# Two-pallet transfer vehicle

**Who needs it, and why**
- An integrator with its own plate and machine shop equips mid-size warehouses.
- Forklifts now carry pallets between the fixed conveyors. Customers want a laser-guided unit load AGV with two powered roller decks that hands pallets over sideways.

**What it must do**
- Carry 1,360 kg on each deck, on 1,016 x 1,219 mm block pallets with bottom runners along the long side.
- Accept pallets that arrive up to 40 mm off line.
- Take and deliver on either side, both pallets within 15 s.
- Keep pallets on the decks while it travels.
- Travel at 0.9 m/s or more, fully loaded.
- Work an 8-hour shift without charging.
- Share aisles with people on foot, to ISO 3691-4.

**What it must fit**
- Conveyors with roller tops 500 mm above the floor. They are not built yet: lane spacing and pallet direction follow the vehicle.
- Wall reflectors that hang 2.4 to 2.6 m above the floor.
- Floor charging contacts, 48 V, 100 A, which stand 25 mm high.
- The customers' toe jacks (toe 80 mm wide, 75 mm high) and 250 kg hoists.

**Limits**
- At most 3.75 m long, 1.65 m wide and 2.8 m high.
- Turns on the spot within a radius of 3.2 m.
- At most 5.5 t with both pallets, for a mezzanine floor.
- Dry halls with level concrete and dips up to 5 mm.

**Volume and cost**
- 20 vehicles a year.
- Works cost up to €90,000 each, bought units included.

The designer's answer:

## What the loads ask

Two pallets weigh 2,720 kg. I allow 2,200 kg for the vehicle, so 4,920 kg moves in all, 580 kg under the floor's limit.

Rolling at 2% and accelerating at 0.3 m/s² takes 4,920 x (0.02 x 9.81 + 0.3) = 2,440 N. The other main cases are a pallet driven against a closed deck end, and a pallet halfway over the edge, which tries to tip the vehicle.

## Two lanes across the vehicle

Pallets can travel lengthwise or crosswise. Crosswise, each lane grows by 203 mm and the vehicle from 3.40 to 3.81 m, over the limit. The bottom runners would also lie along the rollers and drop between them. So pallets travel lengthwise, with their runners across the rollers.

Each lane is 1,068 mm clear, and the lanes' centres lie 1,278 mm apart; the stations take that spacing. Guard and guide each open by 25 mm toward both ends. The mouth is 1,118 mm, which takes a pallet 51 mm off line.

The drive is too tall to go under rollers at 500 mm, so it stands at the front with the batteries on either side of it. The electrics sit above it in a cabinet.

## One steered wheel and two castors

Two driven fixed wheels could also steer the vehicle, but they need two traction motors, brakes and controllers. One 3 kW drive with a 600 W steering motor costs less, and that decides it.

The wheel stands 2,350 mm ahead of the rear axle and steers ±90°. The vehicle then pivots about the middle of that axle, and its front corner sweeps √(2,750² + 725²) = 2,844 mm. With only ±60° the corner would sweep 3.45 m and miss the target.

Three wheels leave a narrow base. With one pallet centred over the front deck's last roller, the common centre of mass lies 233 mm aside, where the wheel triangle is only about 225 mm half-wide. With both pallets so placed it is 337 against 321 mm. Two sprung castors at Y ±580 catch the lean, as they widen the base to about 590 mm on either side of the middle. They press with 1.2 kN each, rise 8 mm and drop 10 mm. Rigid castors would lift the drive wheel off a dip.

## Traction and steering margins

- **Traction:** the load asks 2,440 N x 0.175 m = 427 N m at the wheel. The motor gives 460 N m rated and 700 N m peak through 50:1.
- **Wheel load:** without the castors' share, the empty vehicle puts about 14.0 kN on the drive wheel and the pallets 8.5 kN. The wheel is rated at 2,800 kg, or 27.5 kN.
- **Steering:** turning on the spot takes about 0.6 x 22.5 kN x 0.13 m / 4 = 440 N m. The gearmotor gives 600 N m through 60:1 and a 126/18 gear pair.
- **Braking:** 20 N m x 50 / 0.175 m = 5.7 kN. At a friction of 0.6 that needs 9.5 kN on the wheel. The castors leave 12 kN on it when the vehicle is empty.

A four-point slewing ring carries the swivelling gearbox under a 25 mm plate. Welded in, that plate would warp under the ring. It is therefore finished on the bench and bolted to two ledges, which are faced after the chassis is welded. The traction motor stays still on the steering axis, so no cable has to turn.

## Rollers that share one motor

Each deck has nine rollers at a pitch of 152.4 mm, eight links of ANSI 60 chain. Chain loops link neighbours, and one 500 W gearmotor drives the middle roller. A pallet asks 5% x 13.3 kN x 31.75 mm = 21 N m when rolling and an estimated 50 N m to start. The drive gives 80 N m rated, at 0.15 m/s.

The rollers are 63.5 x 3 mm S355 tube on hexagon axles. Fixed combs, pans and guards close the chains off and leave about 4 mm round each roller.

## Stops that keep the push out of the actuator

A roller brake alone doesn't stop a pallet from sliding, so each deck end gets a positive stop. At peak torque the rollers push a pallet with 120 N m / 31.75 mm = 3,780 N. A flap hinged 40 mm below that push would put 151 N m on its actuator.

A 15 mm S355 blade rises straight up instead, to 41 mm over the rollers. The pallet presses it against a welded sill and two end blocks. Lifting its 11 kg with 40 mm levers takes 4.3 N m, against 10 N m from a self-locking worm motor. Only the blade's ends are guided, so a bowed plate still runs.

## Plate work for twenty vehicles

Twenty a year pays for no dies or castings. The chassis is laser-cut S235: 10 mm sides, ends and bulkheads under a 6 mm top plate. Even if both pallets and the vehicle's own mass stood in the middle of the wheelbase, they would bend it with only 48.3 kN x 2.35 m / 4 = 28.4 kN m. The two 216 mm deep side plates alone would then see 28.4 kN m / 155,500 mm³ = 183 MPa, against a yield of 235 MPa.

Deck frames, hoods and cabinet are laser-cut and folded, which asks for constant thickness and open bends. Ties, mast and rollers are sawn from stock. Wheel axles and stop shafts are turned. Milling is kept for faces that must fit, such as ring seats, ledges, shaft flats and stop blocks. Wheels, gearbox, motors, castors, sprockets, scanners and controls are catalogue units.

## Batteries, current and cables

Lithium cells would save mass, but the floor limit doesn't need that, and lead cells are cheaper. They come as two 24 V, 240 Ah batteries in series. Each weighs about 213 kg with its tray, within a 250 kg hoist; a single battery would be too heavy. Lead cells give off gas, so each hood has a fan of 100 m³/h in free air, where EN 62485-3 asks 17 m³/h.

Power and signal cables run in separate ducts along the chassis and rise through the drive plate. Each deck's sensors meet in one distribution box with one trunk cable. Scanner, horn and lamp cables run inside the mast.

## Seeing people and reflectors

Four safety scanners cover both ends and both flanks, with contact edges along the sides. The flank scanners look 30° down over the closed skirt. The controller holds the wheel to 0.3 m/s beyond 20° of steering. The navigation scanner's window stands 2.47 to 2.51 m above the floor, level with the reflectors.

## Assembly and service

The chassis is welded, machined and painted first. Rear wheels, drive plate, swivel and castors follow. Scanners, floor covers and deck motors go in next, then the bench-built decks. Backplates, cabinet, mast and batteries come after them, and the hoods are closed last.

A deck lifts off after its guard, drive chain, eight bolts and plug are undone. The drive wheel comes out downward with the nose on jacks. One 2 mm shim comes out above each castor for every 2 mm of drive tyre wear.

## Check against the brief

- **Payload:** met while travelling; the drive wheel carries 22.5 of its 27.5 kN, and each rear wheel 12.9 of its 17.7 kN. With both pallets halfway over one side, the near rear wheel carries about 25 kN at a standstill, some 7 kN more than a wheel chosen for travel alone would bear. Both rear wheels are therefore ones that bear 2,800 kg, or 27.5 kN, at a standstill. An end roller that bears a whole pallet puts 6.7 kN on each bearing; the bearings' rating, the axle and its M10 screw have to be worked out before handover is tested.
- **Pallet position:** the mouth takes a pallet 51 mm off line. Whether the rollers also pull a full one straight is to be tested.
- **Handover time:** met by calculation on either side. Both decks run at once: lowering a stop, clearing the edge (1.42 m / 0.15 m/s = 9.5 s) and raising the stop takes about 12 s of the 15 s.
- **Keeping pallets on:** sized for 3,780 N, to be tested.
- **Speed:** met, 2,750 rpm / 60 / 50 x π x 0.35 m = 1.0 m/s, against 0.9 m/s.
- **Shift:** to be tested. An estimated mean of 1.2 kW uses 9.6 kWh, about 80% of what the cells give when new. Aged to 80%, they would end the shift flat, so their size or renewal has to be settled from the measured mean.
- **ISO 3691-4:** to be tested, the flank fields above all, once risk assessment and stopping distances are worked out.
- **Conveyor height:** met while the vehicle stands level, 499.75 mm on new tyres. The lean during handover can lower the outer roller by about 9 mm, a miss until the lean is prevented.
- **Reflectors and charging:** met; the sprung collector hangs 18 mm above the floor, rides up on the 25 mm contacts and is rated at 48 V and 100 A.
- **Jacks and hoist:** met. The notches are 106 mm wide and 95 mm high, for a toe of 80 x 75 mm; a battery weighs about 213 kg.
- **Size:** met, 3.40 x 1.50 x 2.52 m over screw heads, contact edges and scanner, within 3.75 x 1.65 x 2.8 m.
- **Turning:** met, 2.84 of 3.2 m.
- **Total mass:** met by estimate, 4.92 of 5.5 t.
- **Dips:** met, the castors rise 8 mm and the dips are 5 mm deep.
- **Cost:** not costed; the parts list has to be priced against €90,000 before release. One drive wheel, lead cells, catalogue units and parts without tooling serve it.

One fault stays open: during handover the vehicle may lean by an estimated 1° onto a castor's hard stop. It needs castors that lock at a standstill or a rest at each station, and the buyer has to choose between them.

Some trade-offs remain. A 5% ramp asks about 3,380 N, more than the rated pull of 2,630 N, so it is possible only briefly and slowly. Stringer pallets need a slave board.

design.py (build123d, millimetres) builds the pieces and their assembly, and ends with product, the parts list, where each made piece names the folder of its shop programs. Its other words: bodies: what moves as one, the first standing still; joins: how the copies of a body hold; joints: a tree, each at 0 in the pose drawn; stops: copies that meet at the end of a range; loops: pins that close a linkage; couples: gears, screws, belts and cables; rolls: how it runs on the floor; springs: their two ends; cables: drawn only; order: each copy with the way it comes from, and how far; show: about six seconds of the product at work; along: threaded on before the wire is fixed; carries: the load of its use; yearly: how many are made in a year; spec: the ratings, loads, sizes and flows of such a product; drives: what moves each axis; tools: tool points with their payload. Part 1 of 6:

FILE: design.py
"""Laser-guided unit load vehicle with two roller decks. X runs from the rear face to the cabinet, Y across, Z up from the floor."""

from functools import cache
from math import acos, atan2, cos, degrees, pi, radians, sin, tan

from build123d import *


X, Y, Z = Vector(1, 0, 0), Vector(0, 1, 0), Vector(0, 0, 1)
SIDES = (-1, 1)
PITCH = {3: 0.5, 4: 0.7, 5: 0.8, 6: 1.0, 8: 1.25, 10: 1.5, 12: 1.75}  # ISO metric coarse
FREE = {3: 3.4, 4: 4.5, 5: 5.5, 6: 6.6, 8: 9, 10: 11, 12: 13.5}  # ISO 273 clearance holes
CLINCH = {6: (8.7, 0.9, 11, 4), 8: (10.5, 1.4, 12.7, 5.5)}  # self-clinching nuts: hole, shank, body, height
SKIN, COVER_T = 3, 2
BREAK = 0.4  # cut edges that a hand meets are ground off by so much, at 45 degrees

# Chassis
LENGTH, HALF_WIDTH, CLEARANCE, CHASSIS_TOP = 3400, 725, 40, 262
FRAME_T, TOP_T = 10, 6
INSIDE, FRAME_TOP = HALF_WIDTH - FRAME_T, CHASSIS_TOP - TOP_T
NOTCH_X, NOTCH_TOP = (22, 128), 95
JACK_PAD, JACK_PAD_T = (130, 100), 15  # over the notches, which take a toe jack
TOW_Y, TOW_Z, TOW_D = 600, 210, 30  # for a shackle
BULKHEAD_WAY, DRIVER_WAY = 90, 28
OPEN_HOLES = (TOW_D, BULKHEAD_WAY, DRIVER_WAY)
BULKHEAD_X = (475, 825, 1395, 2060, 2725)
DUCT_Y, DUCT_W, DUCT_H, DUCT_T, DUCT_Z, DUCT_X = 220, 100, 50, 4, 130, (466, 2560)
BOX_Y, BOX_Z, BOX_HOLES, BOX_H, BOX_PORT = -440, 205, 62, 22, 30  # sensor boxes
DROP_D, TIE_WAY, BUNDLE_WAY, PLATE_WAY, MAST_EXIT = 32, 26, 50, 24, 16  # holes for cable grommets
HATCHWAY_X, HATCHWAY_Y = (345, 1300), 650  # openings under the floor covers
FLOOR_COVER_X, FLOOR_COVER_Y = (125, 1330), 710
FLOOR_SCREWS = [(x, s * 680) for x in (160, 440, 1050) for s in SIDES]
EDGE_X, EDGE_Z, EDGE_H, EDGE_PROUD, EDGE_LEAD_X = (150, 3250), 55, 26, 24, 1300
RAIL_DEPTH, RAIL_T, RAIL_MOUTH = 10, 2, 16  # the contact edge clips into it
EDGE_SCREWS, RAIL_SLOT = [300 + 700 * k for k in range(5)], 12  # the middle screw places the rail, the others lie in slots
# A safety scanner stands in the middle of each end, and on each flank between the two decks. Their fields overlap beyond all four corners
SCANNER_H, SCANNER_W, SCANNER_HOLES, SCANNER_GLAND, SCAN_DROP = 60, 100, ((-40, -40), (40, 40)), (12, -38), 82
SCANNER_IN, SCANNER_TOP, SCAN_SLOT_Y, SCAN_SLOT_H = 62, 232, 660, 36  # an end scanner sees 169 degrees through its slot
SCAN_SLOT_Z = (SCANNER_TOP - SCAN_DROP - SCAN_SLOT_H / 2, SCANNER_TOP - SCAN_DROP + SCAN_SLOT_H / 2)
# A flank scanner looks down over the edge of the closed skirt. Its plane is under 200 from 100 outside the contact edge, and meets a lying person 280 out
FLANK_Y, FLANK_Z, FLANK_TILT = 636, 322, 30  # the middle of its mirror
FLANK_SEAT = Pos(0, FLANK_Y, FLANK_Z) * Rot(-FLANK_TILT, 0, 0) * Pos(0, 0, SCAN_DROP)
PERCH_Y, PERCH_T, PERCH_FOOT_W, PERCH_WAIST_Z, PERCH_SCREWS, PERCH_WAY_Z = (520, 578), 5, 64, 335, [(s * 20, 540) for s in SIDES], 400  # its bracket
CASTOR_X, CASTOR_Y, CASTOR_H, CASTOR_D, CASTOR_W, CASTOR_TRAIL, CASTOR_T, CASTOR_HOLES = 2580, 580, 224, 160, 60, 45, 8, (70, 52.5)  # at its working height
CASTOR_PLATE, CASTOR_SHIMS, SHIM_T = (176, 140), 4, 2  # shims set that height on the welded chassis; one comes out for each 2 that the drive tyre wears
CASTOR_ARM, CASTOR_SWING, CASTOR_SPRING, SPRING_AT = 100, (-5.5, 4.6), (28, 40, 90), (-35, 60)  # the wheel drops 10 and rises 8 on two preloaded springs
SHOE_X, SHOE_Y, SHOE_Z, SHOE_HOLES = 2635, 340, 100, [(a * 55, b * 85) for a in SIDES for b in SIDES]  # between the wheel tracks
LINK_GUARD_X, LINK_GUARD_TOP, LINK_GUARD_Y = (1090, 1330), 338, (626, 544)
LINK_X, LINK_Y, LINK_H, LINK_HOLES, LINK_LEAD_Y = 1210, 594, 50, 34, 504
LINK_GUARD_SCREWS = [(1115, -579), (1305, -579)]

# Rear wall
WALL_T, WALL_TOP, RIB_T = 56, 690, 12
RIB_Y = (-HALF_WIDTH + RIB_T / 2, 0, HALF_WIDTH - RIB_T / 2)
WALL_SCREW_Z = (310, 475, 640)
WALL_STOPS = [(27, s * 660) for s in SIDES]

# Rear wheels
REAR_X, TRACK, REAR_D, REAR_W, REAR_RIM = 650, 1200, 250, 100, 210
AXLE_D, AXLE_FLAT, COLLAR_D, SPACER_L, CHEEK_T, KEEPER_T, KEEPER_W, KEEPER_HOLES = 40, 15, 48, 15, 20, 10, 32, 40
WHEEL_PLAY = 0.5  # each side, between the welded cheeks
WHEEL_BEARING = (40, 80, 18)  # 6208
CHEEK_OFF = REAR_W / 2 + SPACER_L + CHEEK_T / 2
AXLE_HALF, COLLAR_HALF = CHEEK_OFF + CHEEK_T / 2, REAR_W / 2 - WHEEL_BEARING[2]
CHEEK_BOTTOM = REAR_D / 2 - AXLE_FLAT

# Hoods and drive bay
HOOD_X, HOOD_Y, HOOD_TOP, HOOD_CORNER = (2735, 3393), 718, 505, (3195, 500)
BAY_X = (HOOD_X[0] + SKIN, HOOD_X[1] - SKIN)
BAY_Y, BAY_T, PLATE_T = 280, 12, 25
PLATE_Z = HOOD_TOP - PLATE_T
PLATE_X = (BAY_X[0] + 3, BAY_X[1] - 3)  # the drive plate is finished on the bench, and bolted onto two ledges that are faced on the welded chassis
BAY_LEDGE_X, BAY_LEDGE_Y, BAY_LEDGE_L, BAY_LEDGE_T = 3060, (262, 322), 594, 23
BAY_LEDGE_SCREWS, BAY_LEDGE_DOWEL = (-220, -80, 80, 220), -150  # from the ledge's middle
HOOD_MID, HOOD_H = (CHASSIS_TOP + HOOD_TOP - SKIN) / 2, HOOD_TOP - SKIN - CHASSIS_TOP
HATCH_X, HATCH_H = (2810, 3188), 220
HATCH_SCREWS = [(x, s * 70) for x in (HATCH_X[0] + 12, HATCH_X[1] - 12) for s in SIDES]
CORNER_ANGLE = degrees(atan2(HOOD_CORNER[1] - HOOD_Y, HOOD_X[1] - HOOD_CORNER[0]))
TAB_L, TAB_W = 36, 22
TAB_IN = SKIN + TAB_W / 2
HOOD_TABS = [(HOOD_X[0] + TAB_IN, 380, 90), (HOOD_X[0] + TAB_IN, 660, 90), (HOOD_X[1] - TAB_IN, 380, 90),
             ((HOOD_CORNER[0] + HOOD_X[1]) / 2 + TAB_IN * sin(radians(CORNER_ANGLE)), (HOOD_Y + HOOD_CORNER[1]) / 2 - TAB_IN * cos(radians(CORNER_ANGLE)), CORNER_ANGLE)]
LEDGE_X, LEDGE_SECTION = (2770, 3350), (8, 20)  # under the lids' inner edges
NOSE_SCREW_Z = (310, 450)
RISER_X, RISER_Y, FRONT_RISER = 2812, (182, 258), (3335, 215)  # cable slots at the rear, grommets at the front
LINER_T = 2
# EN 62485-3 asks 17 m3/h of each hood at 25 A of gassing current. A fan draws air in at the rear, over the cells and out at the front; the highest vents lie right under the lid
VENT_Y, VENT_Z, VENT_SLOT, VENT_PITCH, TOP_VENTS, TOP_VENT_H = (400, 590), 79, (160, 8), 14, ((330, 355), (405, 635)), 9
FAN_AT, FAN_W, FAN_T, FAN_BORE, FAN_HOLES, GRILLE_SLOT, GRILLE_PITCH = (390, 432), 120, 25, 114, 52.5, 6, 9

# Batteries
CELL_L, CELL_W, CELL_H, CELL_PLAY, POST_OFF, POST_H = 198, 65, 402, 1, 55, 20  # IEC 60254-2 cell 3 PzS 240
CELL_ROWS, TRAY_H, TRAY_T, TRAY_Z, TRAY_CORNER = 5, 404, 4, CLEARANCE + FRAME_T, (2782, 336)  # two columns of five cells, and two cells across in the tray's nose
TRAY_X = [TRAY_CORNER[0] + run for run in (0, 2 * CELL_L + 2 * CELL_PLAY, 2 * CELL_L + 2 * CELL_W + 2 * CELL_PLAY)]  # inside: rear, step, nose
TRAY_Y = [TRAY_CORNER[1] + run for run in (0, CELL_L + 2 * CELL_PLAY, CELL_ROWS * CELL_W + 2 * CELL_PLAY)]  # inside: inner, nose, outer
CELL_Z, TRAY_FACE = TRAY_Z + TOP_T, TRAY_Y[2] + TRAY_T
TRAY_HOLES = [(x, TRAY_FACE + 21) for x in (2800, 3160)]
EAR_T, EAR_W, EAR_EYE, EAR_Z, EAR_TOP = 10, 70, 26, 474, 497  # a hook passes through over the cells' lids
EARS = [(TRAY_X[0] - TRAY_T - EAR_T / 2, 514), (TRAY_X[2] + TRAY_T + EAR_T / 2, 455)]  # in line with the centre of mass
TRAY_PAD_X, TRAY_PAD_T = (2890, 3040), 8  # carries fuse and plug, behind the hatch
FUSE_AT, FUSE_SIZE, FUSE_HOLES = (2965, 435), (110, 44), [(s * 40, 0) for s in SIDES]
PLUG_AT, PLUG_L, PLUG_W, PLUG_T, PLUG_POLES, PLUG_HOLES = (2965, 335), 70, 56, 28, 12, [(s * 15, 0) for s in SIDES]
CHEEK_WAY = (3340, PLUG_AT[1])

# Steered drive
DRIVE_X, DRIVE_D, DRIVE_W, DRIVE_RIM = 3000, 350, 130, 290
WHEEL_PCD, WHEEL_PILOT, WHEEL_DISC = 120, 80, (-5, 15)
LAYSHAFT_Y, SPUR_RATIO, BEVEL_RATIO, CROWN_R = 125, 20 / 3, 7.5, 112.5
GEARBOX_TOP, GEARBOX_NECK, GEARBOX_PCD, SPUR_Z = 412, 100, 130, (372, 394)
MODULE, GEAR_TEETH, PINION_TEETH, BACKLASH, GEAR_T, PINION_T = 4, 126, 18, 0.2, 20, 24
GEAR_TOP, PINION_Z = GEARBOX_TOP + GEAR_T, GEARBOX_TOP - (PINION_T - GEAR_T) / 2
PINION_R = MODULE * (GEAR_TEETH + PINION_TEETH) / 2
RING_D, RING_RACE, RING_BORE, RING_H, OUTER_PCD, INNER_PCD = 420, 340, 256, 42, 390, 290
SEAT_DEPTH, GEARBOX_SEAT = 2, 166  # machined seats of both rings and of the gearbox; the drive plate's is cut in one set-up with both motors' bores
OUTER_RING_TOP, INNER_RING_Z = PLATE_Z + SEAT_DEPTH, GEAR_TOP - SEAT_DEPTH
COUPLING_D, COUPLING_BORE, COUPLING_HUB, COUPLING_GAP, COUPLING_KEY = 55, 28, 30, 18, 17  # jaw coupling 24/28, 78 long, with DIN 6885 keys 8 x 7
COUPLING_Z = HOOD_TOP - COUPLING_HUB - COUPLING_GAP / 2  # the motor shaft's shoulder is level with its flange, inside a hollow pilot, as in IEC 60072-1
NECK_TOP = COUPLING_Z - COUPLING_GAP / 2 - COUPLING_HUB - 2  # the lower hub runs inside the steering gear's bore
SHAFT_D, KEY_W, KEY_TOP = 25, 8, 15.5  # gearmotor shafts with DIN 6885 keys 8 x 7
KEYWAY_TOP, KEYWAY_R, WASHER_D, WASHER_T = KEY_TOP + 0.5, 0.5, 36, 4
MOTOR_PILOT, MOTOR_HOLES, MOTOR_FLANGE, MOTOR_H, BRAKE_H, MOTOR_ENCODER_H = 130, 88, 20, 295, 55, 35
STEER_PILOT, STEER_HOLES, STEER_FLANGE, STEER_H = 70, 52, 12, 330
ENCODER_ANGLE, ENCODER_H, ENCODER_HOLES, ENCODER_SHAFT, ENCODER_HUB = 40, 42, 20, 10, (30, 14)
ENCODER_KEY, ENCODER_KEY_TOP, ENCODER_WASHER = 3, 6.2, (18, 3)  # DIN 6885 key 3 x 3; a washer, screwed against the shaft's end, keeps the gear on
STOP_R, STOP_D, STOP_L, STOP_THREAD, STOP_ANGLE, SWITCH_ANGLE = 230, 24, 36, 21, 95, 92
DOWEL_D, DOWEL_L, DOWEL_DEPTH = 10, 24, 14  # pressed into the gearbox and both rings, they clock them
DOWEL_SLOT = (13, DOWEL_D + 0.05)  # toward the spigot or dowel that places the piece, and across; in the steering gear and the drive plate
COUNTERBORE = (20, 13)  # for ISO 4762 M12

# Roller deck; the front one is the rear one turned about DECK_MID
DECK_MID, DECK_HALF, DECK_T, PAD_W, PAD_T = 1395, 717, 5, 50, 12
OUTER_WEB, INNER_WEB, FLANGE = 110, 1340, 52  # outer faces of the two webs
DECK_Z, DECK_TOP = CHASSIS_TOP + PAD_T, 540
PAD_X, DECK_BOLT_Y = (OUTER_WEB - 28, INNER_WEB + 28), (-490, -170, 170, 490)
INNER_TOP, INNER_FOOT_Y, INNER_NOTCH_Z = 535, 515, 345  # the inner web's lower corners let the flank scanners' beams pass
CENTRE_PAD_HALF = INNER_FOOT_Y - 5
BAR_Z, BAR_T = (380, 485), 8
CHAIN_PITCH, CHAIN_ROLLER, CHAIN_INSIDE, CHAIN_W, CHAIN_H, CHAIN_PIN = 19.05, 11.91, 12.6, 22.4, 18, (6, 26.9)  # ANSI 60
SPROCKET_TEETH, SPROCKET_D, SPROCKET_T, TOOTH_CHAMFER, LANES = 16, 107, 11.6, (2.4, 9.5), (133, 164, 195)  # ASME B29.1
SPROCKET_R = CHAIN_PITCH / 2 / sin(pi / SPROCKET_TEETH)
ROLLERS, ROLLER_LINKS, ROLLER_D, ROLLER_WALL, ROLLER_Z = 9, 8, 63.5, 3, 468
SPROCKET_BORE = ROLLER_D + 0.4  # slides over EN 10305 tube at its largest
ROLLER_Y = [(k - ROLLERS // 2) * ROLLER_LINKS * CHAIN_PITCH for k in range(ROLLERS)]
ROLLER_MID, HEX_L, ROLLER_L, HEX_AF = (OUTER_WEB + INNER_WEB) / 2, INNER_WEB - OUTER_WEB, 1205, 25.4 * 11 / 16  # 11/16 inch hexagon axles
ROLLER_SEAT, ROLLER_FLOAT = (58, 23), 3  # the seats are finished after the sprockets are welded on; the end float takes up saw, weld and paint
TIE_Y, TIE_Z, TIE_SECTION = 1.5 * ROLLER_LINKS * CHAIN_PITCH, 358, (40, 60, 3)
DRIVE_LINKS, CHAIN_ANGLE = 7, 55
DECK_MOTOR_X, DECK_MOTOR_PILOT, DECK_MOTOR_PCD, DECK_MOTOR_L = 236, 60, 100, 350
DECK_MOTOR_Y = DRIVE_LINKS * CHAIN_PITCH * cos(radians(CHAIN_ANGLE))
DECK_MOTOR_Z = ROLLER_Z - DRIVE_LINKS * CHAIN_PITCH * sin(radians(CHAIN_ANGLE))
BRACKET_T, BRACKET_HALF, BRACKET_FOOT = 8, 110, (92, 142)
BRACKET_SLOTS = [(x, s * 118) for x in (44, 74) for s in SIDES]  # a key reaches them between the rollers
HUB_D, HUB_L, HUB_X, HUB_SCREW = SPROCKET_BORE - 0.1, 40, 207, 30
DECK_BOX_Y, DECK_BOX_Z, WEB_WAY, TRUNK_DROP, MOTOR_DROP = 550, 318, (665, 330), (160, 340), (400, -60)  # its plugs are reached under the deck bar
GUARD_X, GUARD_T, LIP_Z, GUARD_SCREWS = (85, 222), 6, 505, [(96, y) for y in (-630, -320, 320, 630)]
FLARE_Y, FLARE = 565, 25  # guard and guide open by so much toward each end, and lead in a pallet that comes 50 aside
FLARE_ANGLE = degrees(atan2(FLARE, DECK_HALF - FLARE_Y))
COMB_Z, COMB_GAP, COMB_SCREWS = (405, 530), 4, [(s * y, 517) for s in SIDES for y in (TIE_Y, 3.5 * ROLLER_LINKS * CHAIN_PITCH)]
PAN_Y, PAN_LEG, PAN_Z, PAN_SCREWS = (166, 712), (335, 610), (365, 400), [(y, 378) for y in (355, 590)]
CASE_X, CASE_TOP = GUARD_X[1] - GUARD_T + 1, ROLLER_Z + 8  # pans and drive guard rise outside the comb and past the rollers' axes, which leaves a ring of 4 round each roller
CASE_Y, CASE_Z, CASE_SCREWS = (168, 200), (269, 396), [(s * 187, z) for s in SIDES for z in (305, 375)]
GUIDE_X, GUIDE_T, GUIDE_SCREWS = 1290, 4, [(s * (k + 0.5) * ROLLER_LINKS * CHAIN_PITCH, 518) for s in SIDES for k in (0, 2, 4)]
EYE_Y, EYE_X, EYE_HOLES, EYE_FOOT, REFLECTOR_X = (-685, 0, 570, 685), 71, 20, 5, 1325
# The beams rise from 109 to 138 over the rollers across the pallet, and so meet its stringer boards or top deck, above the fork openings
EYE_H, REFLECTOR_H = 64, 96
BEAM = Vector(REFLECTOR_X - EYE_X, 0, GUIDE_T + REFLECTOR_H - EYE_H).normalized()

# Load stops: two levers lift a blade through a sill of the deck frame. A pallet pushes it across its slides, onto sill and blocks
STOP_X, STOP_Y, STOP_Z = (GUARD_X[1] + GUIDE_X) / 2, 643, 410  # middle of the shaft
LEVER_R, LEVER_SWING, LEVER_T, LEVER_HUB, LEVER_NOSE, LEVER_NECK, LEVER_OFF = 40, 45, 10, 36, 20, 8, 380
LIFT = 2 * LEVER_R * sin(radians(LEVER_SWING))
BLADE_Y, BLADE_T, BLADE_TOP, BLADE_FOOT, BLADE_EAR = 677.5, 15, BAR_Z[1] - 1, 341, (394, 410)  # raised, it stands 41 over the rollers
# Only its two ends are guided, so that its bow cannot bind it, and plate that is 1 over size still runs. It meets the sill only when a pallet pushes
BLADE_WAY, SILL_WAY, BLADE_FLOAT, GROOVE_DEPTH, POCKET_DEPTH, POCKET_RELIEF = 18, 20, 1.5, 7, 14, 6
TONGUES = [(-415, -150), (-130, 130), (150, 415)]
SILL_Y, SILL_T, SILL_NECK = 643, 8, (212, 675)  # its inner edge closes the end roller's nip to 3
STOP_SHAFT_D, JOURNAL_L = 20, 15
BLOCK_T, BLOCK_OFF, BLOCK_SCREW_Z, BLOCK_BORE = 20, 430, (400, 440), 22
BALL_BORE, BALL_D, BALL_W, BALL_RING_D, BALL_RING_W = 15, 22, 12, 26, 9  # ISO 12240-1 spherical plain bearing GE 15 C, which takes up 8 degrees
JOURNAL_D, BALL_SEAT = BALL_BORE - 0.02, BALL_RING_D - 0.02  # h7, M7
SHOULDER_OFF = BLOCK_OFF - BLOCK_T / 2 - (BALL_W - BALL_RING_W) / 2 - 0.5
ACTUATOR_W, ACTUATOR_HOLES = 44, ((-24, 13), (16, 13), (16, -36))
ACTUATOR_OFF = BLOCK_OFF + (BLOCK_T + ACTUATOR_W) / 2
STUB_D, STUB_KEY, KEY_SEAT = 14, (36, 5), 4  # DIN 6885 key 5 x 5

# Cabinet
CABINET_X, CABINET_Y, CABINET_TOP, SLOPE_X, SLOPE_ANGLE = (BAY_X[0], 3385), 320, 1190, 3160, 22
CABINET_IN = CABINET_Y - SKIN
CABINET_OUTLINE = [(CABINET_X[0], HOOD_TOP), (CABINET_X[0], CABINET_TOP), (SLOPE_X, CABINET_TOP),
                   (CABINET_X[1], CABINET_TOP - (CABINET_X[1] - SLOPE_X) * tan(radians(SLOPE_ANGLE))), (CABINET_X[1], HOOD_TOP)]
SLOPE = Plane((SLOPE_X, 0, CABINET_TOP), (cos(radians(SLOPE_ANGLE)), 0, -sin(radians(SLOPE_ANGLE))), (sin(radians(SLOPE_ANGLE)), 0, cos(radians(SLOPE_ANGLE))))
FOOT_W, FOOT_BOLT_X, FOOT_BOLT_Y = 40, (2800, 3060, 3320), 300
FOOT_PLAY = 1.5  # at each end, inside the folded shell
DOOR_X, DOOR_Z, DOORWAY_X, DOORWAY_Z = (2751, 3172), (520, 1140), (2758, 3158), (540, 1118)
SERVICE_Y, SERVICE_Z, SERVICE_LAP = 225, (550, 1070), 20  # the way in to both motors and the brake release
HINGE_D, HINGE_L, HINGE_PIN, HINGE_OFF, HINGE_Z = 12, 40, (7, 20), 7, (630, 1000)
LATCH_IN, LATCH_L, LATCH_Z, CAM_T, CAM_SQUARE = 24, 18, (572, 830, 810), 4, 8  # from the doorway's edge; control, power and service door
LATCH_X, LATCH_Y = DOORWAY_X[1] - LATCH_IN, LATCH_IN + SERVICE_LAP - SERVICE_Y
WINDOW_X, WINDOWS_Z, PANE_LAP = (2770, 3144), ((625, 750), (788, 950), (980, 1102)), 10
DISPLAY_AT, DISPLAY_SIZE = (3262, 1022), (155, 128)
SOCKET_AT, SOCKET_SIZE = (3300, 775), (70, 140)
ISOLATOR_AT, ISOLATOR_SIZE = DISPLAY_AT, (90, 90)  # above the way of a hoisted battery
BUTTONS_AT = [(3208 + 42 * k, 910) for k in range(4)]
PANEL_HOLE, PANEL_THREAD, BEZEL, BEZEL_T = 22.5, 22, 14, 8  # IEC 60947-5-1 22 mm devices
TERMINAL_AT, TERMINAL_SIZE, SLOPE_STOPS = (125, 60), (190, 300), [(36, s * 282) for s in SIDES]
RADIO_AT, RADIO_W, RADIO_H, RADOME_T = (2848, 212), 200, 210, 10
RADIO_HOLES, RADIO_LEAD, RIM_T = 55, -66, 5
BACKPLATE_X, BACKPLATE_Y, BACKPLATE_TOP, BACKPLATE_T = (2748, 3200), 128, 1130, 5
BACKPLATE_FEET, BACKPLATE_FOOT_Y, BRIDGE_X, BRIDGE_Y = (2780, 3000, 3180), 160, (2775, 3170), 102
CROSSING_X, CROSSING_Z, CROSSING_H = 2772, 735, 150
ARCHES_X, ARCH_TOP = ((2802, 2922), (3078, 3160)), 575  # a ratchet reaches the slewing ring's screws through them
BOARD_SIZE, BOARD_T, BOARD_HOLES, STANDOFF = (120, 80), 1.6, [(x, s * 35) for x in (-55, 0, 55) for s in SIDES], 20
BOARDS_AT, BOARD_PLUGS = ((2865, 990), (3050, 990)), {"J1": (-40, 25), "J2": (0, -25), "J3": (20, 25)}
# Bought modules on the backplates: side, centres (x, z), width, height, depth, sockets
MODULES = {
    "Vehicle controller": (-1, [(2960, 850)], 300, 140, 105, 9),
    "Safety controller": (-1, [(2905, 660)], 220, 100, 105, 18),
    "IO module": (-1, [(3110, 660)], 170, 100, 105, 10),
    "Converter": (-1, [(2870, 1074)], 180, 76, 70, 4),
    "Stop converter": (-1, [(3065, 1074)], 170, 76, 60, 3),
    "Traction controller": (1, [(3070, 1040)], 240, 150, 70, 8),
    "Motor controller": (1, [(2865, 850), (2995, 850), (3125, 850)], 120, 150, 60, 6),
    "Contactor": (1, [(2850, 650), (3048, 650), (3145, 650)], 90, 110, 70, 5),  # one for charging, two in series for the drives
    "Precharge unit": (1, [(2949, 650)], 80, 110, 50, 2),
    "Charge fuse": (1, [(2870, 1080)], 130, 60, 45, 2),
    "Branch fuses": (1, [(2870, 990)], 130, 60, 45, 5),
}
MODULE_BASE, SOCKET_H = 5, 10

# Mast
MAST_X, MAST_W, MAST_WALL, MAST_TOP, MAST_FOOT, MAST_FOOT_T, MAST_BOLTS = 3005, 100, 4, 2322, 200, 12, 75
MAST_Z, MAST_WAY, DOUBLER_T = CABINET_TOP + MAST_FOOT_T, 60, 10
HEAD_X, HEAD_Y, HEAD_T, GUSSET = (-125, 125), 85, 6, (46, 110)
LEVEL_R, LEVEL_GAP, NAVIGATOR_PCD, NAVIGATOR_H = 74, 12, 70, 176
LEVEL_Z = MAST_TOP + HEAD_T + LEVEL_GAP
BEACON_X, HORN_Z, HORN_HOLES, HORN_T, ARM_W, ARM_L, LAMP_HOLES = -100, 2248, 50, 70, 40, 165, (15, 45)
LAMP_D, LAMP_L, LAMP_PIVOT, LAMP_TILT = 60, 46, 46, 30  # clamped in its stirrup, it puts its spot on the floor 4 m ahead


def ring(d, count, start=0):
    """Points on a pitch circle."""
    return [(d / 2 * cos(radians(start + 360 * k / count)), d / 2 * sin(radians(start + 360 * k / count))) for k in range(count)]


def corners(a, b):
    """The four points (+-a, +-b)."""
    return [(i * a, j * b) for i in SIDES for j in SIDES]


def about(middle, size):
    """The two ends of a size that is centred on middle."""
    return middle - size / 2, middle + size / 2


def moved(points, by):
    return [(u + by[0], v + by[1]) for u, v in points]


def on_both_decks(points):
    """Plan points of the rear deck, and the same of the front deck."""
    return [*points, *((2 * DECK_MID - x, -y) for x, y in points)]


def bezel_holes(size):
    return corners(size[0] / 2 - BEZEL / 2 + 1, size[1] / 2 - BEZEL / 2 + 1)


def module_holes(name):
    w, h = MODULES[name][2:4]
    return corners(w / 2 - 10, h / 2 - 7)


def module_sockets(name):
    """One row, or two staggered ones where one is too tight."""
    w, h, _, count = MODULES[name][2:]
    step = (w - 8) / count
    return [((k - (count - 1) / 2) * step, min(32 - h / 2, 0) + (30 * (k % 2) if step < 16 else 0)) for k in range(count)]


BOX_SOCKETS = [(26 * k - 39, s * 12) for s in SIDES for k in range(4)]
ENCODER_AT = ring(2 * PINION_R, 1, ENCODER_ANGLE)[0]
FIXED_STOPS = [ring(2 * STOP_R, 1, 180 + s * (STOP_ANGLE + degrees(STOP_D / STOP_R)))[0] for s in SIDES]
SWITCHES = [ring(2 * STOP_R, 1, 180 + s * (SWITCH_ANGLE + degrees(STOP_D / 2 / STOP_R)))[0] for s in SIDES]  # they trip at the moving stop's leading edge
RADOME_HOLES = ring(RADIO_W - 26, 4)
PLATE_SCREWS = [(BAY_LEDGE_X + x - DRIVE_X, s * FOOT_BOLT_Y) for s in SIDES for x in BAY_LEDGE_SCREWS]
PLATE_DOWELS = [(BAY_LEDGE_X + s * BAY_LEDGE_DOWEL - DRIVE_X, s * FOOT_BOLT_Y) for s in SIDES]
PLATE_SLOT_ANGLE = degrees(atan2(FOOT_BOLT_Y, BAY_LEDGE_DOWEL))  # the first dowel places the plate, the second lies in a slot that points at it


# ---------------------------------------------------------------- features that many pieces share

def rect(u, v, r=0, mode=Mode.ADD):
    """A rectangle between two pairs of limits, in the open sketch."""
    with Locations((sum(u) / 2, sum(v) / 2)):
        w, h = abs(u[1] - u[0]), abs(v[1] - v[0])
        RectangleRounded(w, h, r, mode=mode) if r else Rectangle(w, h, mode=mode)


def window(u, v, r=5):
    rect(u, v, r, Mode.SUBTRACT)


def holes(points, d):
    """Round holes in the open sketch."""
    with Locations(*points):
        Circle(d / 2, mode=Mode.SUBTRACT)


def outline(points, mode=Mode.ADD):
    """A polygon in the open sketch; a third number rounds that corner."""
    area = sum(a[0] * b[1] - b[0] * a[1] for a, b in zip(points, [*points[1:], points[0]]))
    face = Face(Wire.make_polygon([p[:2] for p in (points if area > 0 else points[::-1])]))
    for x, y, r in (p for p in points if len(p) > 2 and p[2]):
        face = face.fillet_2d(r, [face.vertices().sort_by_distance((x, y))[0]])
    add(face, mode=mode)


def bend_radius(t):
    return {6: 8, 8: 12}.get(t, t)


def folded(points, t):
    """The section of a folded sheet in the open sketch: points follow one face, and the metal lies to their left."""
    ways = [(Vector(b) - Vector(a)).normalized() for a, b in zip(points, points[1:])]
    near, far, r = [], [], bend_radius(t)
    for point, before, after in zip(points, [ways[0], *ways], [*ways, ways[-1]]):
        turn, other = before.cross(after).Z, Vector(point) + Z.cross(before + after) * (t / (1 + before.dot(after)))
        radii = (0, 0) if abs(turn) < 1e-6 else (r + t, r) if turn > 0 else (r, r + t)
        near.append((*point, radii[0]))
        far.append((other.X, other.Y, radii[1]))
    outline(near + far[::-1])


def block(x, y, z, r=0, mode=Mode.ADD):
    """A block between three pairs of limits, its upright edges rounded."""
    with BuildSketch(Plane.XY.offset(min(z))) as plan:
        rect(x, y, r)
    extrude(plan.sketch, abs(z[1] - z[0]), mode=mode)


def rounds(plane, points, d, span, mode=Mode.ADD):
    """Cylinders at points of a plane, between two heights over it."""
    with BuildSketch(plane.offset(min(span))) as plan:
        with Locations(*points):
            Circle(d / 2)
    extrude(plan.sketch, abs(span[1] - span[0]), mode=mode)


def bores(plane, points, d, span):
    rounds(plane, points, d, span, Mode.SUBTRACT)


def turned(profile, mode=Mode.ADD, plane=Plane.XY):
    """The profile (diameter, height[, corner radius]) revolved about the plane's normal."""
    with BuildSketch(Plane(plane.origin, plane.x_dir, -plane.y_dir)) as section:
        outline([(p[0] / 2, *p[1:]) for p in profile])
    revolve(section.sketch, Axis(plane.origin, plane.z_dir), mode=mode)


def sleeve(bore, d, span, plane=Plane.XY):
    turned([(bore, span[0]), (d, span[0]), (d, span[1]), (bore, span[1])], plane=plane)


def ring_seat(bore, d, span):
    turned([(bore, span[0]), (d, span[0]), (d, span[1]), (bore, span[1])], Mode.SUBTRACT)


def blind_tap(mouths, way, d, depth):
    """Tapped holes: the thread at its major diameter, and the tap drill three pitches deeper."""
    core, deep = d - PITCH[d], depth + 3 * PITCH[d]
    for mouth in mouths:
        turned([(0, 0), (d, 0), (d, depth), (core, depth), (core, deep), (0, deep + core / 2 / tan(radians(59)))], Mode.SUBTRACT, Plane(mouth, z_dir=way))


def dowel_hole(mouth):
    """A reamed hole down from mouth; blind, so that its dowel cannot drop out."""
    turned([(0, 0), (DOWEL_D, 0), (DOWEL_D, DOWEL_DEPTH + 1), (0, DOWEL_DEPTH + 1 + 0.3 * DOWEL_D)], Mode.SUBTRACT, Plane(mouth, z_dir=-Z))


def dowel_slot(at, span, angle=0):
    """A milled slot, at that angle to X: its dowel only clocks a piece that a spigot or another dowel places."""
    with BuildSketch(Plane.XY.offset(min(span))) as plan:
        with Locations(at):
            SlotOverall(*DOWEL_SLOT, rotation=angle)
    extrude(plan.sketch, abs(span[1] - span[0]), mode=Mode.SUBTRACT)


def outermost(piece, way):
    """The flat faces that look that way and lie furthest out."""
    return piece.faces().filter_by(Plane((0, 0, 0), z_dir=way)).group_by(Axis((0, 0, 0), way))[-1]


def rims(piece, *ways):
    """The edges of the outermost faces, without those of the round holes that screws, grommets and spigots fill."""
    return ShapeList({edge: None for way in ways for face in outermost(piece, way) for edge in face.edges() if not edge.is_closed or round(2 * edge.radius) in OPEN_HOLES})


def openings(piece, way):
    """The edges round the slots and windows of the outermost faces."""
    return [edge for face in outermost(piece, way) for wire in face.inner_wires() for edge in wire.edges() if not edge.is_closed]


def below(edges, z):
    """Those of the edges that don't lie along the top, at height z, where a plate is welded on."""
    return [edge for edge in edges if edge.center().Z < z - BREAK]


def break_edges(edges, size):
    """Chamfers edges of the open piece; size 0 leaves it as the laser cuts it."""
    if size:
        chamfer(edges, size)


def hexagons(points, across, mode=Mode.SUBTRACT):
    with Locations(*points):
        RegularPolygon(across / 2, 6, major_radius=False, mode=mode)


def keyed_bore(span, corner=0):
    """The bore and DIN 6885 keyway for a gearmotor's shaft."""
    bores(Plane.XY, [(0, 0)], SHAFT_D, span)
    block((0, KEYWAY_TOP), about(0, KEY_W), span, corner, Mode.SUBTRACT)


def polar(r, angle):
    return Vector(r * cos(angle), r * sin(angle))


def involute_gear(teeth):
    """Outline of a 20 degree spur gear with a tooth on +X, in the open sketch; its roots are those that the hob's rounded tip leaves."""
    pitch, step, angle, nose, depth = MODULE * teeth / 2, 2 * pi / teeth, radians(20), MODULE / 4, MODULE
    base, root, tip = pitch * cos(angle), pitch - depth - nose, pitch + MODULE
    land = (pi * MODULE / 2 + BACKLASH) / 2 - (depth + nose) * tan(angle) - nose * tan(pi / 4 - angle / 2)
    roll = lambda r: tan(acos(base / r)) - acos(base / r)
    half = lambda r: (pi * MODULE / 2 - BACKLASH) / (2 * pitch) + roll(pitch) - roll(r)
    hob = [(Vector(pitch - depth - nose * cos(b), depth * tan(b) + nose * sin(b)), (depth * tan(b) - land) / pitch) for b in map(radians, (0, 30, 50, 63, 70))]
    foot = max(hob[-1][0].length, base + 0.01)
    flank = [(r, half(r)) for r in (foot + (tip - foot) * f for f in (0, 0.15, 0.4, 0.7, 1))]
    fillet = [(p.length, step / 2 + turn - atan2(p.Y, p.X)) for p, turn in hob[:-1]] + flank[:1]
    edges = []
    for a in (k * step for k in range(teeth)):
        edges += [Edge.make_spline([polar(r, a + s * off) for r, off in curve]) for s in SIDES for curve in (fillet, flank)]
        edges.append(Edge.make_three_point_arc(*(polar(tip, a + s * half(tip)) for s in (-1, 0, 1))))
        edges.append(Edge.make_three_point_arc(*(polar(root, a + step / 2 + s * land / pitch) for s in (-1, 0, 1))))
    face = Face(Wire(edges))
    add(face if face.normal_at().Z > 0 else -face)


# ---------------------------------------------------------------- chassis

@cache
def make_side_plate(edge=BREAK):
    with BuildPart() as plate:
        with BuildSketch(Plane.XZ):
            rect((0, LENGTH), (CLEARANCE, FRAME_TOP))
            for notch in (NOTCH_X, [LENGTH - x for x in NOTCH_X]):
                window(notch, (0, NOTCH_TOP), 18)
            holes([(x, EDGE_Z) for x in EDGE_SCREWS], 5)
            holes([(EDGE_LEAD_X, EDGE_Z)], 10.5)  # lead of the contact edge
        extrude(amount=FRAME_T / 2, both=True)
        break_edges(below(rims(plate, Y, -Y), FRAME_TOP), edge)
    return plate.part


@cache
def make_end_plate(edge=BREAK):
    with BuildPart() as plate:
        with BuildSketch(Plane.YZ):
            rect((-INSIDE, INSIDE), (CLEARANCE, FRAME_TOP))
            window((-SCAN_SLOT_Y, SCAN_SLOT_Y), SCAN_SLOT_Z, 10)
            holes([(s * TOW_Y, TOW_Z) for s in SIDES], TOW_D)
        extrude(amount=FRAME_T / 2, both=True)
        break_edges(below(rims(plate, X, -X), FRAME_TOP), edge)
    return plate.part


@cache
def make_bulkhead(edge=BREAK):
    with BuildPart() as plate:
        with BuildSketch(Plane.YZ):
            rect((-INSIDE, INSIDE), (CLEARANCE, FRAME_TOP))
            for s in SIDES:
                window(about(s * DUCT_Y, DUCT_W + 4), (DUCT_Z, FRAME_TOP - 30), 5)
            holes([(0, (CLEARANCE + FRAME_TOP) / 2)], BULKHEAD_WAY)
            holes([(BOX_Y + s * BOX_HOLES, BOX_Z) for s in SIDES], 5)
        extrude(amount=FRAME_T / 2, both=True)
        break_edges([e for e in below(rims(plate, X, -X), FRAME_TOP) if abs(e.center().Y) < INSIDE - BREAK], edge)
    return plate.part


@cache
def make_duct(edge=BREAK):
    with BuildPart() as duct:
        with BuildSketch(Plane.YZ):
            folded([(-DUCT_W / 2, DUCT_H), (-DUCT_W / 2, 0), (DUCT_W / 2, 0), (DUCT_W / 2, DUCT_H)], DUCT_T)
        extrude(amount=DUCT_X[1] - DUCT_X[0])
        break_edges(rims(duct, Z, X, -X), edge)
    return duct.part


@cache
def make_wheel_cheek():
    with BuildPart() as cheek:
        with BuildSketch(Plane.XZ):
            rect(about(0, BULKHEAD_X[1] - BULKHEAD_X[0] - FRAME_T), (CHEEK_BOTTOM, FRAME_TOP))
            with Locations((0, REAR_D / 2 - AXLE_D / 2 - 0.25)):
                SlotCenterToCenter(AXLE_D, AXLE_D + 0.6, rotation=90, mode=Mode.SUBTRACT)
        extrude(amount=CHEEK_T / 2, both=True)
        blind_tap([(s * KEEPER_HOLES, 0, CHEEK_BOTTOM) for s in SIDES], Z, 10, 20)
    return cheek.part


@cache
def make_bay_cheek(edge=BREAK):
    rear, top = BULKHEAD_X[-1] + FRAME_T / 2, PLATE_Z - SEAT_DEPTH
    with BuildPart() as cheek:
        with BuildSketch(Plane.XZ):
            outline([(rear, CLEARANCE), (BAY_X[1], CLEARANCE), (BAY_X[1], top), (BAY_X[0], top), (BAY_X[0], FRAME_TOP), (rear, FRAME_TOP)])
            window(about(BAY_LEDGE_X, BAY_LEDGE_L + 2), (PLATE_Z - BAY_LEDGE_T, PLATE_Z), 0)
            window(about(DRIVE_X, 220), (100, 300), 40)
            window((LENGTH - SCANNER_IN, LENGTH + 20), SCAN_SLOT_Z, 10)
            holes([CHEEK_WAY], BUNDLE_WAY)
        extrude(amount=BAY_T / 2, both=True)
        blind_tap([(BAY_X[1], 0, z) for z in NOSE_SCREW_Z], -X, 6, 12)
        break_edges([*rims(cheek, -Z), *openings(cheek, Y), *openings(cheek, -Y)], edge)
    return cheek.part


@cache
def make_bay_ledge():
    through = (-BAY_LEDGE_T, 0)
    with BuildPart() as ledge:
        block(about(0, BAY_LEDGE_L), BAY_LEDGE_Y, through)
        bores(Plane.XY, [(x, FOOT_BOLT_Y) for x in BAY_LEDGE_SCREWS], 12, through)
        bores(Plane.XY, [(x - BAY_LEDGE_X, FOOT_BOLT_Y) for x in FOOT_BOLT_X], COUNTERBORE[0], through)  # for the heads of the cabinet's bolts
        dowel_hole((BAY_LEDGE_DOWEL, FOOT_BOLT_Y, 0))
    return ledge.part


@cache
def make_bay_back():
    with BuildPart() as plate:
        with BuildSketch(Plane.YZ):
            rect((-BAY_Y, BAY_Y), (CHASSIS_TOP, HOOD_TOP))
        extrude(amount=-DECK_T)
    return plate.part


@cache
def make_battery_floor(edge=BREAK):
    rear, nose, step = BULKHEAD_X[-1] + FRAME_T / 2, TRAY_X[2] - 10, TRAY_X[1] + 60
    with BuildPart() as plate:
        with BuildSketch():
            outline([(rear, BAY_Y), (nose, BAY_Y), (nose, TRAY_Y[1]), (step, TRAY_Y[1] + 60), (step, INSIDE), (rear, INSIDE)])
            holes(TRAY_HOLES, 10)
            holes([(x, FOOT_BOLT_Y + 3) for x in FOOT_BOLT_X[:2]], DRIVER_WAY)  # for the driver of the cabinet's bolts
        extrude(amount=FRAME_T / 2, both=True)
        break_edges(rims(plate, Z, -Z), edge)
    return plate.part


@cache
def make_jack_pad():
    with BuildPart() as pad:
        with BuildSketch():
            Rectangle(*JACK_PAD)
        extrude(amount=JACK_PAD_T)
    return pad.part


@cache
def make_castor_plate():
    front, side = BULKHEAD_X[-1] - FRAME_T / 2 - CASTOR_X, INSIDE - CASTOR_Y
    with BuildPart() as plate:
        with BuildSketch():
            outline([(front, side), (-95, side), (-95, -75, 15), (front, -75)])
            holes(corners(*CASTOR_HOLES), 10)
        extrude(amount=PAD_T / 2, both=True)
    return plate.part


@cache
def make_castor_shim():  # it slides in past the slackened screws
    with BuildPart() as shim:
        with BuildSketch():
            RectangleRounded(*CASTOR_PLATE, 6)
            with Locations(*((-CASTOR_HOLES[0], s * CASTOR_HOLES[1]) for s in SIDES)):
                SlotCenterToCenter(4 * CASTOR_HOLES[0], FREE[10], mode=Mode.SUBTRACT)
        extrude(amount=SHIM_T)
    return shim.part


@cache
def make_scanner_shelf():
    with BuildPart() as shelf:
        with BuildSketch():
            rect(*[about(0, 2 * (SCANNER_IN - FRAME_T))] * 2)
            window((-SCANNER_W, -30), (-20, 20), 8)  # for the driver of the steering pinion's screw
            holes(SCANNER_HOLES, 6)
        extrude(amount=FRAME_T)
    return shelf.part


@cache
def make_scanner_bracket():
    (foot, upright_y), (_, tip_y, tip_z) = PERCH_Y, (FLANK_SEAT * Pos(0, SCANNER_W / 2)).position
    with BuildPart() as bracket:
        with BuildSketch(Plane.YZ):
            folded([(foot, CHASSIS_TOP), (upright_y, CHASSIS_TOP), (upright_y, tip_z + (tip_y - upright_y) * tan(radians(FLANK_TILT))), (tip_y, tip_z)], PERCH_T)
        extrude(amount=SCANNER_W / 2, both=True)
        for s in SIDES:  # the scanner's inner screw and its driver pass beside the narrow foot
            block((s * PERCH_FOOT_W / 2, s * SCANNER_W / 2), PERCH_Y, (CHASSIS_TOP, PERCH_WAIST_Z), mode=Mode.SUBTRACT)
        bores(Plane.XY, PERCH_SCREWS, FREE[6], (CHASSIS_TOP, CHASSIS_TOP + PERCH_T))
        bores(Plane(FLANK_SEAT), SCANNER_HOLES, 6, (0, PERCH_T))
        bores(Plane.XZ, [(0, PERCH_WAY_Z)], PLATE_WAY, (-upright_y, PERCH_T - upright_y))
    return bracket.part


@cache
def make_shoe_bracket():
    front = BULKHEAD_X[-1] - FRAME_T / 2 - SHOE_X
    with BuildPart() as plate:
        with BuildSketch():
            outline([(front, -110), (front, 110), (-80, 110, 15), (-80, -110, 15)])
            window((-22, 22), (-55, 55), 10)
            holes(SHOE_HOLES, 8)
        extrude(amount=FRAME_T)
    return plate.part


@cache
def make_top_plate(edge=BREAK):
    y, corner = HOOD_Y - 2 * SKIN, (HOOD_CORNER[0] - 4, HOOD_CORNER[1] - 7)
    with BuildPart() as plate:
        with BuildSketch():
            rect((0, LENGTH), (-HALF_WIDTH, HALF_WIDTH), 2)
            (x0, x1), sill = HATCHWAY_X, (LINK_GUARD_X[0] - 20, 15 - LINK_GUARD_Y[1])
            hatchway = on_both_decks([(x0, -HATCHWAY_Y), (sill[0], -HATCHWAY_Y), sill, (x1, sill[1]), (x1, HATCHWAY_Y), (x0, HATCHWAY_Y)])
            for points in (hatchway[:6], hatchway[6:]):
                outline([(*p, 30) for p in points], Mode.SUBTRACT)
            half = [(BAY_X[0], y, 6), (corner[0], y, 6), (BAY_X[1], corner[1], 6)]
            outline([*half, *((u, -v, r) for u, v, r in half[::-1])], Mode.SUBTRACT)
            holes(on_both_decks(FLOOR_SCREWS + LINK_GUARD_SCREWS + moved(PERCH_SCREWS, (DECK_MID, 0))), 6)
            holes(on_both_decks(moved(BRACKET_SLOTS, (DECK_MOTOR_X, DECK_MOTOR_Y))), FREE[10])
            holes(on_both_decks([(x, y) for x in PAD_X for y in DECK_BOLT_Y]), 20)  # run-out under the pads
            holes(on_both_decks([TRUNK_DROP]), DROP_D)
            holes(on_both_decks([(LINK_X + s * LINK_HOLES, -LINK_Y) for s in SIDES]), 4)
            holes(WALL_STOPS, PLATE_WAY)
        extrude(amount=TOP_T)
        break_edges([*rims(plate, Z), *openings(plate, -Z)], edge)
    return plate.part


@cache
def make_deck_pad(half):
    with BuildPart() as pad:
        with BuildSketch():
            Rectangle(PAD_W, 2 * half)
            holes([(0, y) for y in DECK_BOLT_Y], 12)
        extrude(amount=PAD_T)
    return pad.part


@cache
def make_motor_pad():
    with BuildPart() as pad:
        with BuildSketch():
            rect((3 * BRACKET_T, BRACKET_FOOT[0] + 2), about(0, 2 * BRACKET_FOOT[1]), 6)
            holes(BRACKET_SLOTS, 10)
        extrude(amount=-PAD_T)
    return pad.part


@cache
def make_lid_ledge():  # its stitch welds are dressed flush under the lid
    with BuildPart() as ledge:
        block(LEDGE_X, about(0, LEDGE_SECTION[0]), about(0, LEDGE_SECTION[1]))
    return ledge.part


@cache
def make_drive_plate(edge=BREAK):
    top, through, blind = Plane.XY, (-PLATE_T, 0), (-PLATE_T, DOWEL_DEPTH + 1 - PLATE_T)
    with BuildPart() as plate:
        with BuildSketch():
            rect([x - DRIVE_X for x in PLATE_X], (-CABINET_Y, CABINET_Y))
            for s in SIDES:
                window([x - DRIVE_X for x in (BAY_X[0] - 20, RISER_X)], [s * y for y in RISER_Y], 12)
            holes([(FRONT_RISER[0] - DRIVE_X, s * FRONT_RISER[1]) for s in SIDES], BUNDLE_WAY)
        extrude(amount=-PLATE_T)
        ring_seat(RING_RACE - 4, RING_D, (-PLATE_T, SEAT_DEPTH - PLATE_T))
        bores(top, [(0, 0)], MOTOR_PILOT, through)
        bores(top, [(PINION_R, 0)], STEER_PILOT, through)
        bores(top, ring(OUTER_PCD, 12, 15) + FIXED_STOPS + PLATE_SCREWS, FREE[12], through)
        bores(top, ring(OUTER_PCD, 12, 15) + FIXED_STOPS + PLATE_SCREWS, COUNTERBORE[0], (-COUNTERBORE[1], 0))
        bores(top, corners(MOTOR_HOLES, MOTOR_HOLES) + SWITCHES, 12, through)
        bores(top, moved(corners(STEER_HOLES, STEER_HOLES), (PINION_R, 0)) + [(x - DRIVE_X, s * BACKPLATE_FOOT_Y) for x in BACKPLATE_FEET for s in SIDES], 8, through)
        bores(top, [(x - DRIVE_X, s * FOOT_BOLT_Y) for x in FOOT_BOLT_X for s in SIDES], FREE[10], through)
        bores(top, [(ENCODER_AT[0], ENCODER_AT[1] + s * ENCODER_HOLES) for s in SIDES], FREE[5], through)
        bores(top, [ENCODER_AT], 20, through)
        bores(top, PLATE_DOWELS[:1], DOWEL_D, through)
        dowel_slot(PLATE_DOWELS[1], blind, PLATE_SLOT_ANGLE)
        dowel_slot((OUTER_PCD / 2, 0), blind)
        break_edges(rims(plate, Z, -Z), edge)
    return plate.part

@cache
def make_rear_rib():
    with BuildPart() as rib:
        with BuildSketch(Plane.XZ):
            outline([(SKIN, CHASSIS_TOP), (WALL_T - SKIN, CHASSIS_TOP), (WALL_T - SKIN, WALL_TOP - SKIN, SKIN + 0.5), (SKIN, WALL_TOP - SKIN)])
        extrude(amount=RIB_T / 2, both=True)
        blind_tap([(SKIN, 0, z) for z in WALL_SCREW_Z], X, 6, 12)
    return rib.part


@cache
def make_rear_wall(edge=BREAK):
    with BuildPart() as wall:
        with BuildSketch(Plane.XZ):
            folded([(WALL_T, CHASSIS_TOP), (WALL_T, WALL_TOP), (0, WALL_TOP)], SKIN)
        extrude(amount=HALF_WIDTH, both=True)
        bores(Plane.XY, WALL_STOPS, PANEL_HOLE, (WALL_TOP - SKIN, WALL_TOP))
        break_edges(rims(wall, Y, -Y, -X), edge)
    return wall.part


@cache
def make_rear_cover(edge=BREAK):
    with BuildPart() as cover:
        with BuildSketch(Plane.YZ):
            rect((-HALF_WIDTH - 2, HALF_WIDTH + 2), (CHASSIS_TOP + 1, WALL_TOP - SKIN - 1), 3)
            holes([(y, z) for y in RIB_Y for z in WALL_SCREW_Z], FREE[6])
        extrude(amount=SKIN)
        break_edges(rims(cover, X, -X), edge)
    return cover.part


@cache
def make_hood_wall(side, edge=BREAK):
    with BuildPart() as wall:
        with BuildSketch():
            folded([(HOOD_X[1], BAY_Y + 3), (HOOD_X[1], HOOD_CORNER[1]), (HOOD_CORNER[0], HOOD_Y), (HOOD_X[0], HOOD_Y), (HOOD_X[0], BAY_Y + 1)], SKIN)
        extrude(amount=HOOD_H / 2, both=True)
        with BuildSketch(Plane.XZ.offset(-HOOD_Y)):
            rect((HATCH_X[0] + 25, HATCH_X[1] - 25), about(0, HATCH_H - 50), 10)
        extrude(amount=SKIN, mode=Mode.SUBTRACT)
        bores(Plane.XZ.offset(-HOOD_Y), HATCH_SCREWS, CLINCH[6][0], (0, SKIN))
        with BuildSketch(Plane.YZ.offset(HOOD_X[0])):  # vents for the battery's gas
            with Locations(*((y, s * VENT_Z) for y in VENT_Y for s in SIDES)), GridLocations(1, VENT_PITCH, 1, 4):
                SlotOverall(*VENT_SLOT)
            for span in TOP_VENTS:
                rect(span, about(HOOD_H / 2, 2 * TOP_VENT_H), 3)
        extrude(amount=SKIN, mode=Mode.SUBTRACT)
        fan = (FAN_AT[0], FAN_AT[1] - HOOD_MID)
        with BuildSketch(Plane.YZ.offset(BAY_X[1])):  # the fan's grille
            for rise in ((k - 5.5) * GRILLE_PITCH for k in range(12)):
                with Locations((fan[0], fan[1] + rise)):
                    SlotOverall(round(FAN_BORE * sin(acos(2 * rise / FAN_BORE))), GRILLE_SLOT)
        extrude(amount=SKIN, mode=Mode.SUBTRACT)
        bores(Plane.YZ, moved(corners(FAN_HOLES, FAN_HOLES), fan), 4, (BAY_X[1], HOOD_X[1]))
        free_end = rims(wall, X).sort_by(Axis.Y)[0]
        break_edges([free_end, *rims(wall, Z), *openings(wall, X), *openings(wall, -X), *openings(wall, Y)], edge)
        if side < 0:
            mirror(about=Plane.XZ, mode=Mode.REPLACE)
    return wall.part


@cache
def make_hood_tab():
    with BuildPart() as tab:
        with BuildSketch():
            Rectangle(TAB_L, TAB_W)
            holes([(0, 0)], 6)
        extrude(amount=-TOP_T)
    return tab.part


@cache
def make_hood_lid(edge=BREAK):
    with BuildPart() as lid:
        with BuildSketch():  # its front edge overhangs, to lift it by
            outline([(HOOD_X[0], CABINET_Y + 1, 2), (LENGTH, CABINET_Y + 1, 2), (LENGTH, HOOD_CORNER[1], 6), (HOOD_CORNER[0], HOOD_Y, 6), (HOOD_X[0], HOOD_Y, 6)])
            holes([tab[:2] for tab in HOOD_TABS], FREE[6])
        extrude(amount=SKIN / 2, both=True)
        break_edges(rims(lid, Z, -Z), edge)
    return lid.part


@cache
def make_lid_liner():  # insulates the lid over cells and leads
    rear, inner, outer = TRAY_X[0] - 16, TRAY_Y[0] - TRAY_T, TRAY_FACE + 35
    with BuildPart() as liner:
        with BuildSketch():
            outline([(*p, 8) for p in ((rear, inner), (TRAY_X[2] + 16, inner), (TRAY_X[2] + 16, TRAY_Y[1] + 10), (TRAY_X[1] + 16, TRAY_Y[1] + 10), (TRAY_X[1] + 16, outer), (rear, outer))])
        extrude(amount=LINER_T / 2, both=True)
    return liner.part


@cache
def make_battery_hatch(edge=BREAK):
    with BuildPart() as hatch:
        with BuildSketch(Plane.XZ):
            rect(HATCH_X, about(0, HATCH_H), 8)
            holes(HATCH_SCREWS, FREE[6])
        extrude(amount=SKIN / 2, both=True)
        break_edges(rims(hatch, Y, -Y), edge)
    return hatch.part


@cache
def make_nose_cover(edge=BREAK):
    with BuildPart() as cover:
        with BuildSketch(Plane.YZ):
            rect(about(0, 2 * BAY_Y + 4), (CHASSIS_TOP + 1, HOOD_TOP - 1), 3)
            holes([(s * (BAY_Y - BAY_T / 2), z) for s in SIDES for z in NOSE_SCREW_Z], FREE[6])
        extrude(amount=SKIN)
        break_edges(rims(cover, X, -X), edge)
    return cover.part


@cache
def make_floor_cover(edge=BREAK):
    with BuildPart() as cover:
        with BuildSketch():
            rect(FLOOR_COVER_X, (-FLOOR_COVER_Y, FLOOR_COVER_Y), 5)
            window((LINK_GUARD_X[0] - 5, FLOOR_COVER_X[1] + 20), (-HALF_WIDTH - 20, 4 - LINK_GUARD_Y[1]))
            window((DECK_MOTOR_X - 14, DECK_MOTOR_X + BRACKET_FOOT[0] + 6), about(DECK_MOTOR_Y, 2 * BRACKET_FOOT[1] + 24))
            holes(FLOOR_SCREWS, FREE[6])
            holes([TRUNK_DROP, MOTOR_DROP, (LINK_X, -LINK_LEAD_Y)], DROP_D)
        extrude(amount=COVER_T)
        break_edges(rims(cover, Z), edge)
    return cover.part


@cache
def make_link_guard():
    face, heel = LINK_GUARD_Y
    with BuildPart() as guard:
        with BuildSketch(Plane.YZ.offset(LINK_GUARD_X[0])):
            folded([(-face, LINK_GUARD_TOP), (-face, CHASSIS_TOP), (-heel, CHASSIS_TOP)], SKIN)
        extrude(amount=LINK_GUARD_X[1] - LINK_GUARD_X[0])
        bores(Plane.XZ.offset(face), [(LINK_X, CHASSIS_TOP + LINK_H - 12)], 14, (-SKIN, 0))  # for the link's beam
        bores(Plane.XY, LINK_GUARD_SCREWS, FREE[6], (CHASSIS_TOP, CHASSIS_TOP + SKIN))
        bores(Plane.XY, [(LINK_X + s * LINK_HOLES, -LINK_Y) for s in SIDES], FREE[4], (CHASSIS_TOP, CHASSIS_TOP + SKIN))
    return guard.part


@cache
def make_earth_strap():  # carbon-filled rubber that trails on the floor
    with BuildPart() as strap:
        with BuildSketch(Plane.YZ):
            rect((-15, 15), (0, BOX_Z + 15), 5)
            holes([(0, BOX_Z)], FREE[5])
        extrude(amount=-SKIN)
    return strap.part


# ---------------------------------------------------------------- battery trays

def tray_plan(out):
    """The corners of a tray's inside, moved outward by so much."""
    (rear, step, nose), (inner, middle, outer) = TRAY_X, TRAY_Y
    return [(rear - out, outer + out), (rear - out, inner - out), (nose + out, inner - out), (nose + out, middle + out), (step + out, middle + out), (step + out, outer + out)]


@cache
def make_tray_floor(edge=BREAK):
    with BuildPart() as plate:
        with BuildSketch():
            outline(tray_plan(TRAY_T))
            for x, y in TRAY_HOLES:
                rect(about(x, 40), (TRAY_Y[2] - 10, y + 16), 8)
            holes(TRAY_HOLES, FREE[10] + 1)
        extrude(amount=TOP_T / 2, both=True)
        break_edges(rims(plate, Z, -Z), edge)
    return plate.part


@cache
def make_tray_wall():
    with BuildPart() as wall:
        with BuildSketch():
            folded(tray_plan(TRAY_T)[:4], TRAY_T)
        extrude(amount=TRAY_H / 2, both=True)
    return wall.part


@cache
def make_tray_side():
    plan = tray_plan(TRAY_T)
    with BuildPart() as side:
        with BuildSketch():
            folded([(TRAY_X[2], plan[3][1]), *plan[4:], (TRAY_X[0], TRAY_FACE)], TRAY_T)
        extrude(amount=TRAY_H / 2, both=True)
    return side.part


@cache
def make_tray_ear():
    with BuildPart() as ear:
        with BuildSketch(Plane.YZ):
            outline([(s * EAR_W / 2, *z) for s, z in ((-1, (EAR_Z - 100,)), (1, (EAR_Z - 100,)), (1, (EAR_TOP, 15)), (-1, (EAR_TOP, 15)))])
            holes([(0, EAR_Z)], EAR_EYE)
        extrude(amount=EAR_T / 2, both=True)
    return ear.part


@cache
def make_tray_pad():
    with BuildPart() as pad:
        with BuildSketch(Plane.XZ):
            rect(TRAY_PAD_X, (PLUG_AT[1] - PLUG_W / 2, FUSE_AT[1] + FUSE_SIZE[1] / 2), 5)
            holes(moved(PLUG_HOLES, PLUG_AT) + moved(FUSE_HOLES, FUSE_AT), 6)
        extrude(amount=TRAY_PAD_T / 2, both=True)
    return pad.part


# ---------------------------------------------------------------- wheels and steering

AXLE_HALF_PROFILE = [(AXLE_D - 2, AXLE_HALF), (AXLE_D, AXLE_HALF - 1), (AXLE_D, COLLAR_HALF), (COLLAR_D - 1, COLLAR_HALF), (COLLAR_D, COLLAR_HALF - 0.5)]


@cache
def make_rear_axle():
    with BuildPart() as axle:
        turned([(0, AXLE_HALF), *AXLE_HALF_PROFILE, *((d, -z) for d, z in AXLE_HALF_PROFILE[::-1]), (0, -AXLE_HALF)])
        for s in SIDES:
            block((AXLE_FLAT, AXLE_D), about(0, AXLE_D), (s * (AXLE_HALF - CHEEK_T - 2 * WHEEL_PLAY), s * AXLE_HALF), mode=Mode.SUBTRACT)
    return axle.part


def chamfered_ring(bore, d, z0, z1, c=0.5):
    return [(bore + 2 * c, z0), (d - 2 * c, z0), (d, z0 + c), (d, z1 - c), (d - 2 * c, z1), (bore + 2 * c, z1), (bore, z1 - c), (bore, z0 + c)]


@cache
def make_wheel_spacer():
    with BuildPart() as spacer:
        turned(chamfered_ring(AXLE_D + 0.3, COLLAR_D, 0, SPACER_L - WHEEL_PLAY))
    return spacer.part


@cache
def make_axle_keeper():
    with BuildPart() as keeper:
        with BuildSketch():
            Rectangle(2 * KEEPER_HOLES, CHEEK_T)
            with Locations(*((s * KEEPER_HOLES, 0) for s in SIDES)):
                Circle(KEEPER_W / 2)
            holes([(s * KEEPER_HOLES, 0) for s in SIDES], FREE[10])
        extrude(amount=-KEEPER_T)
    return keeper.part
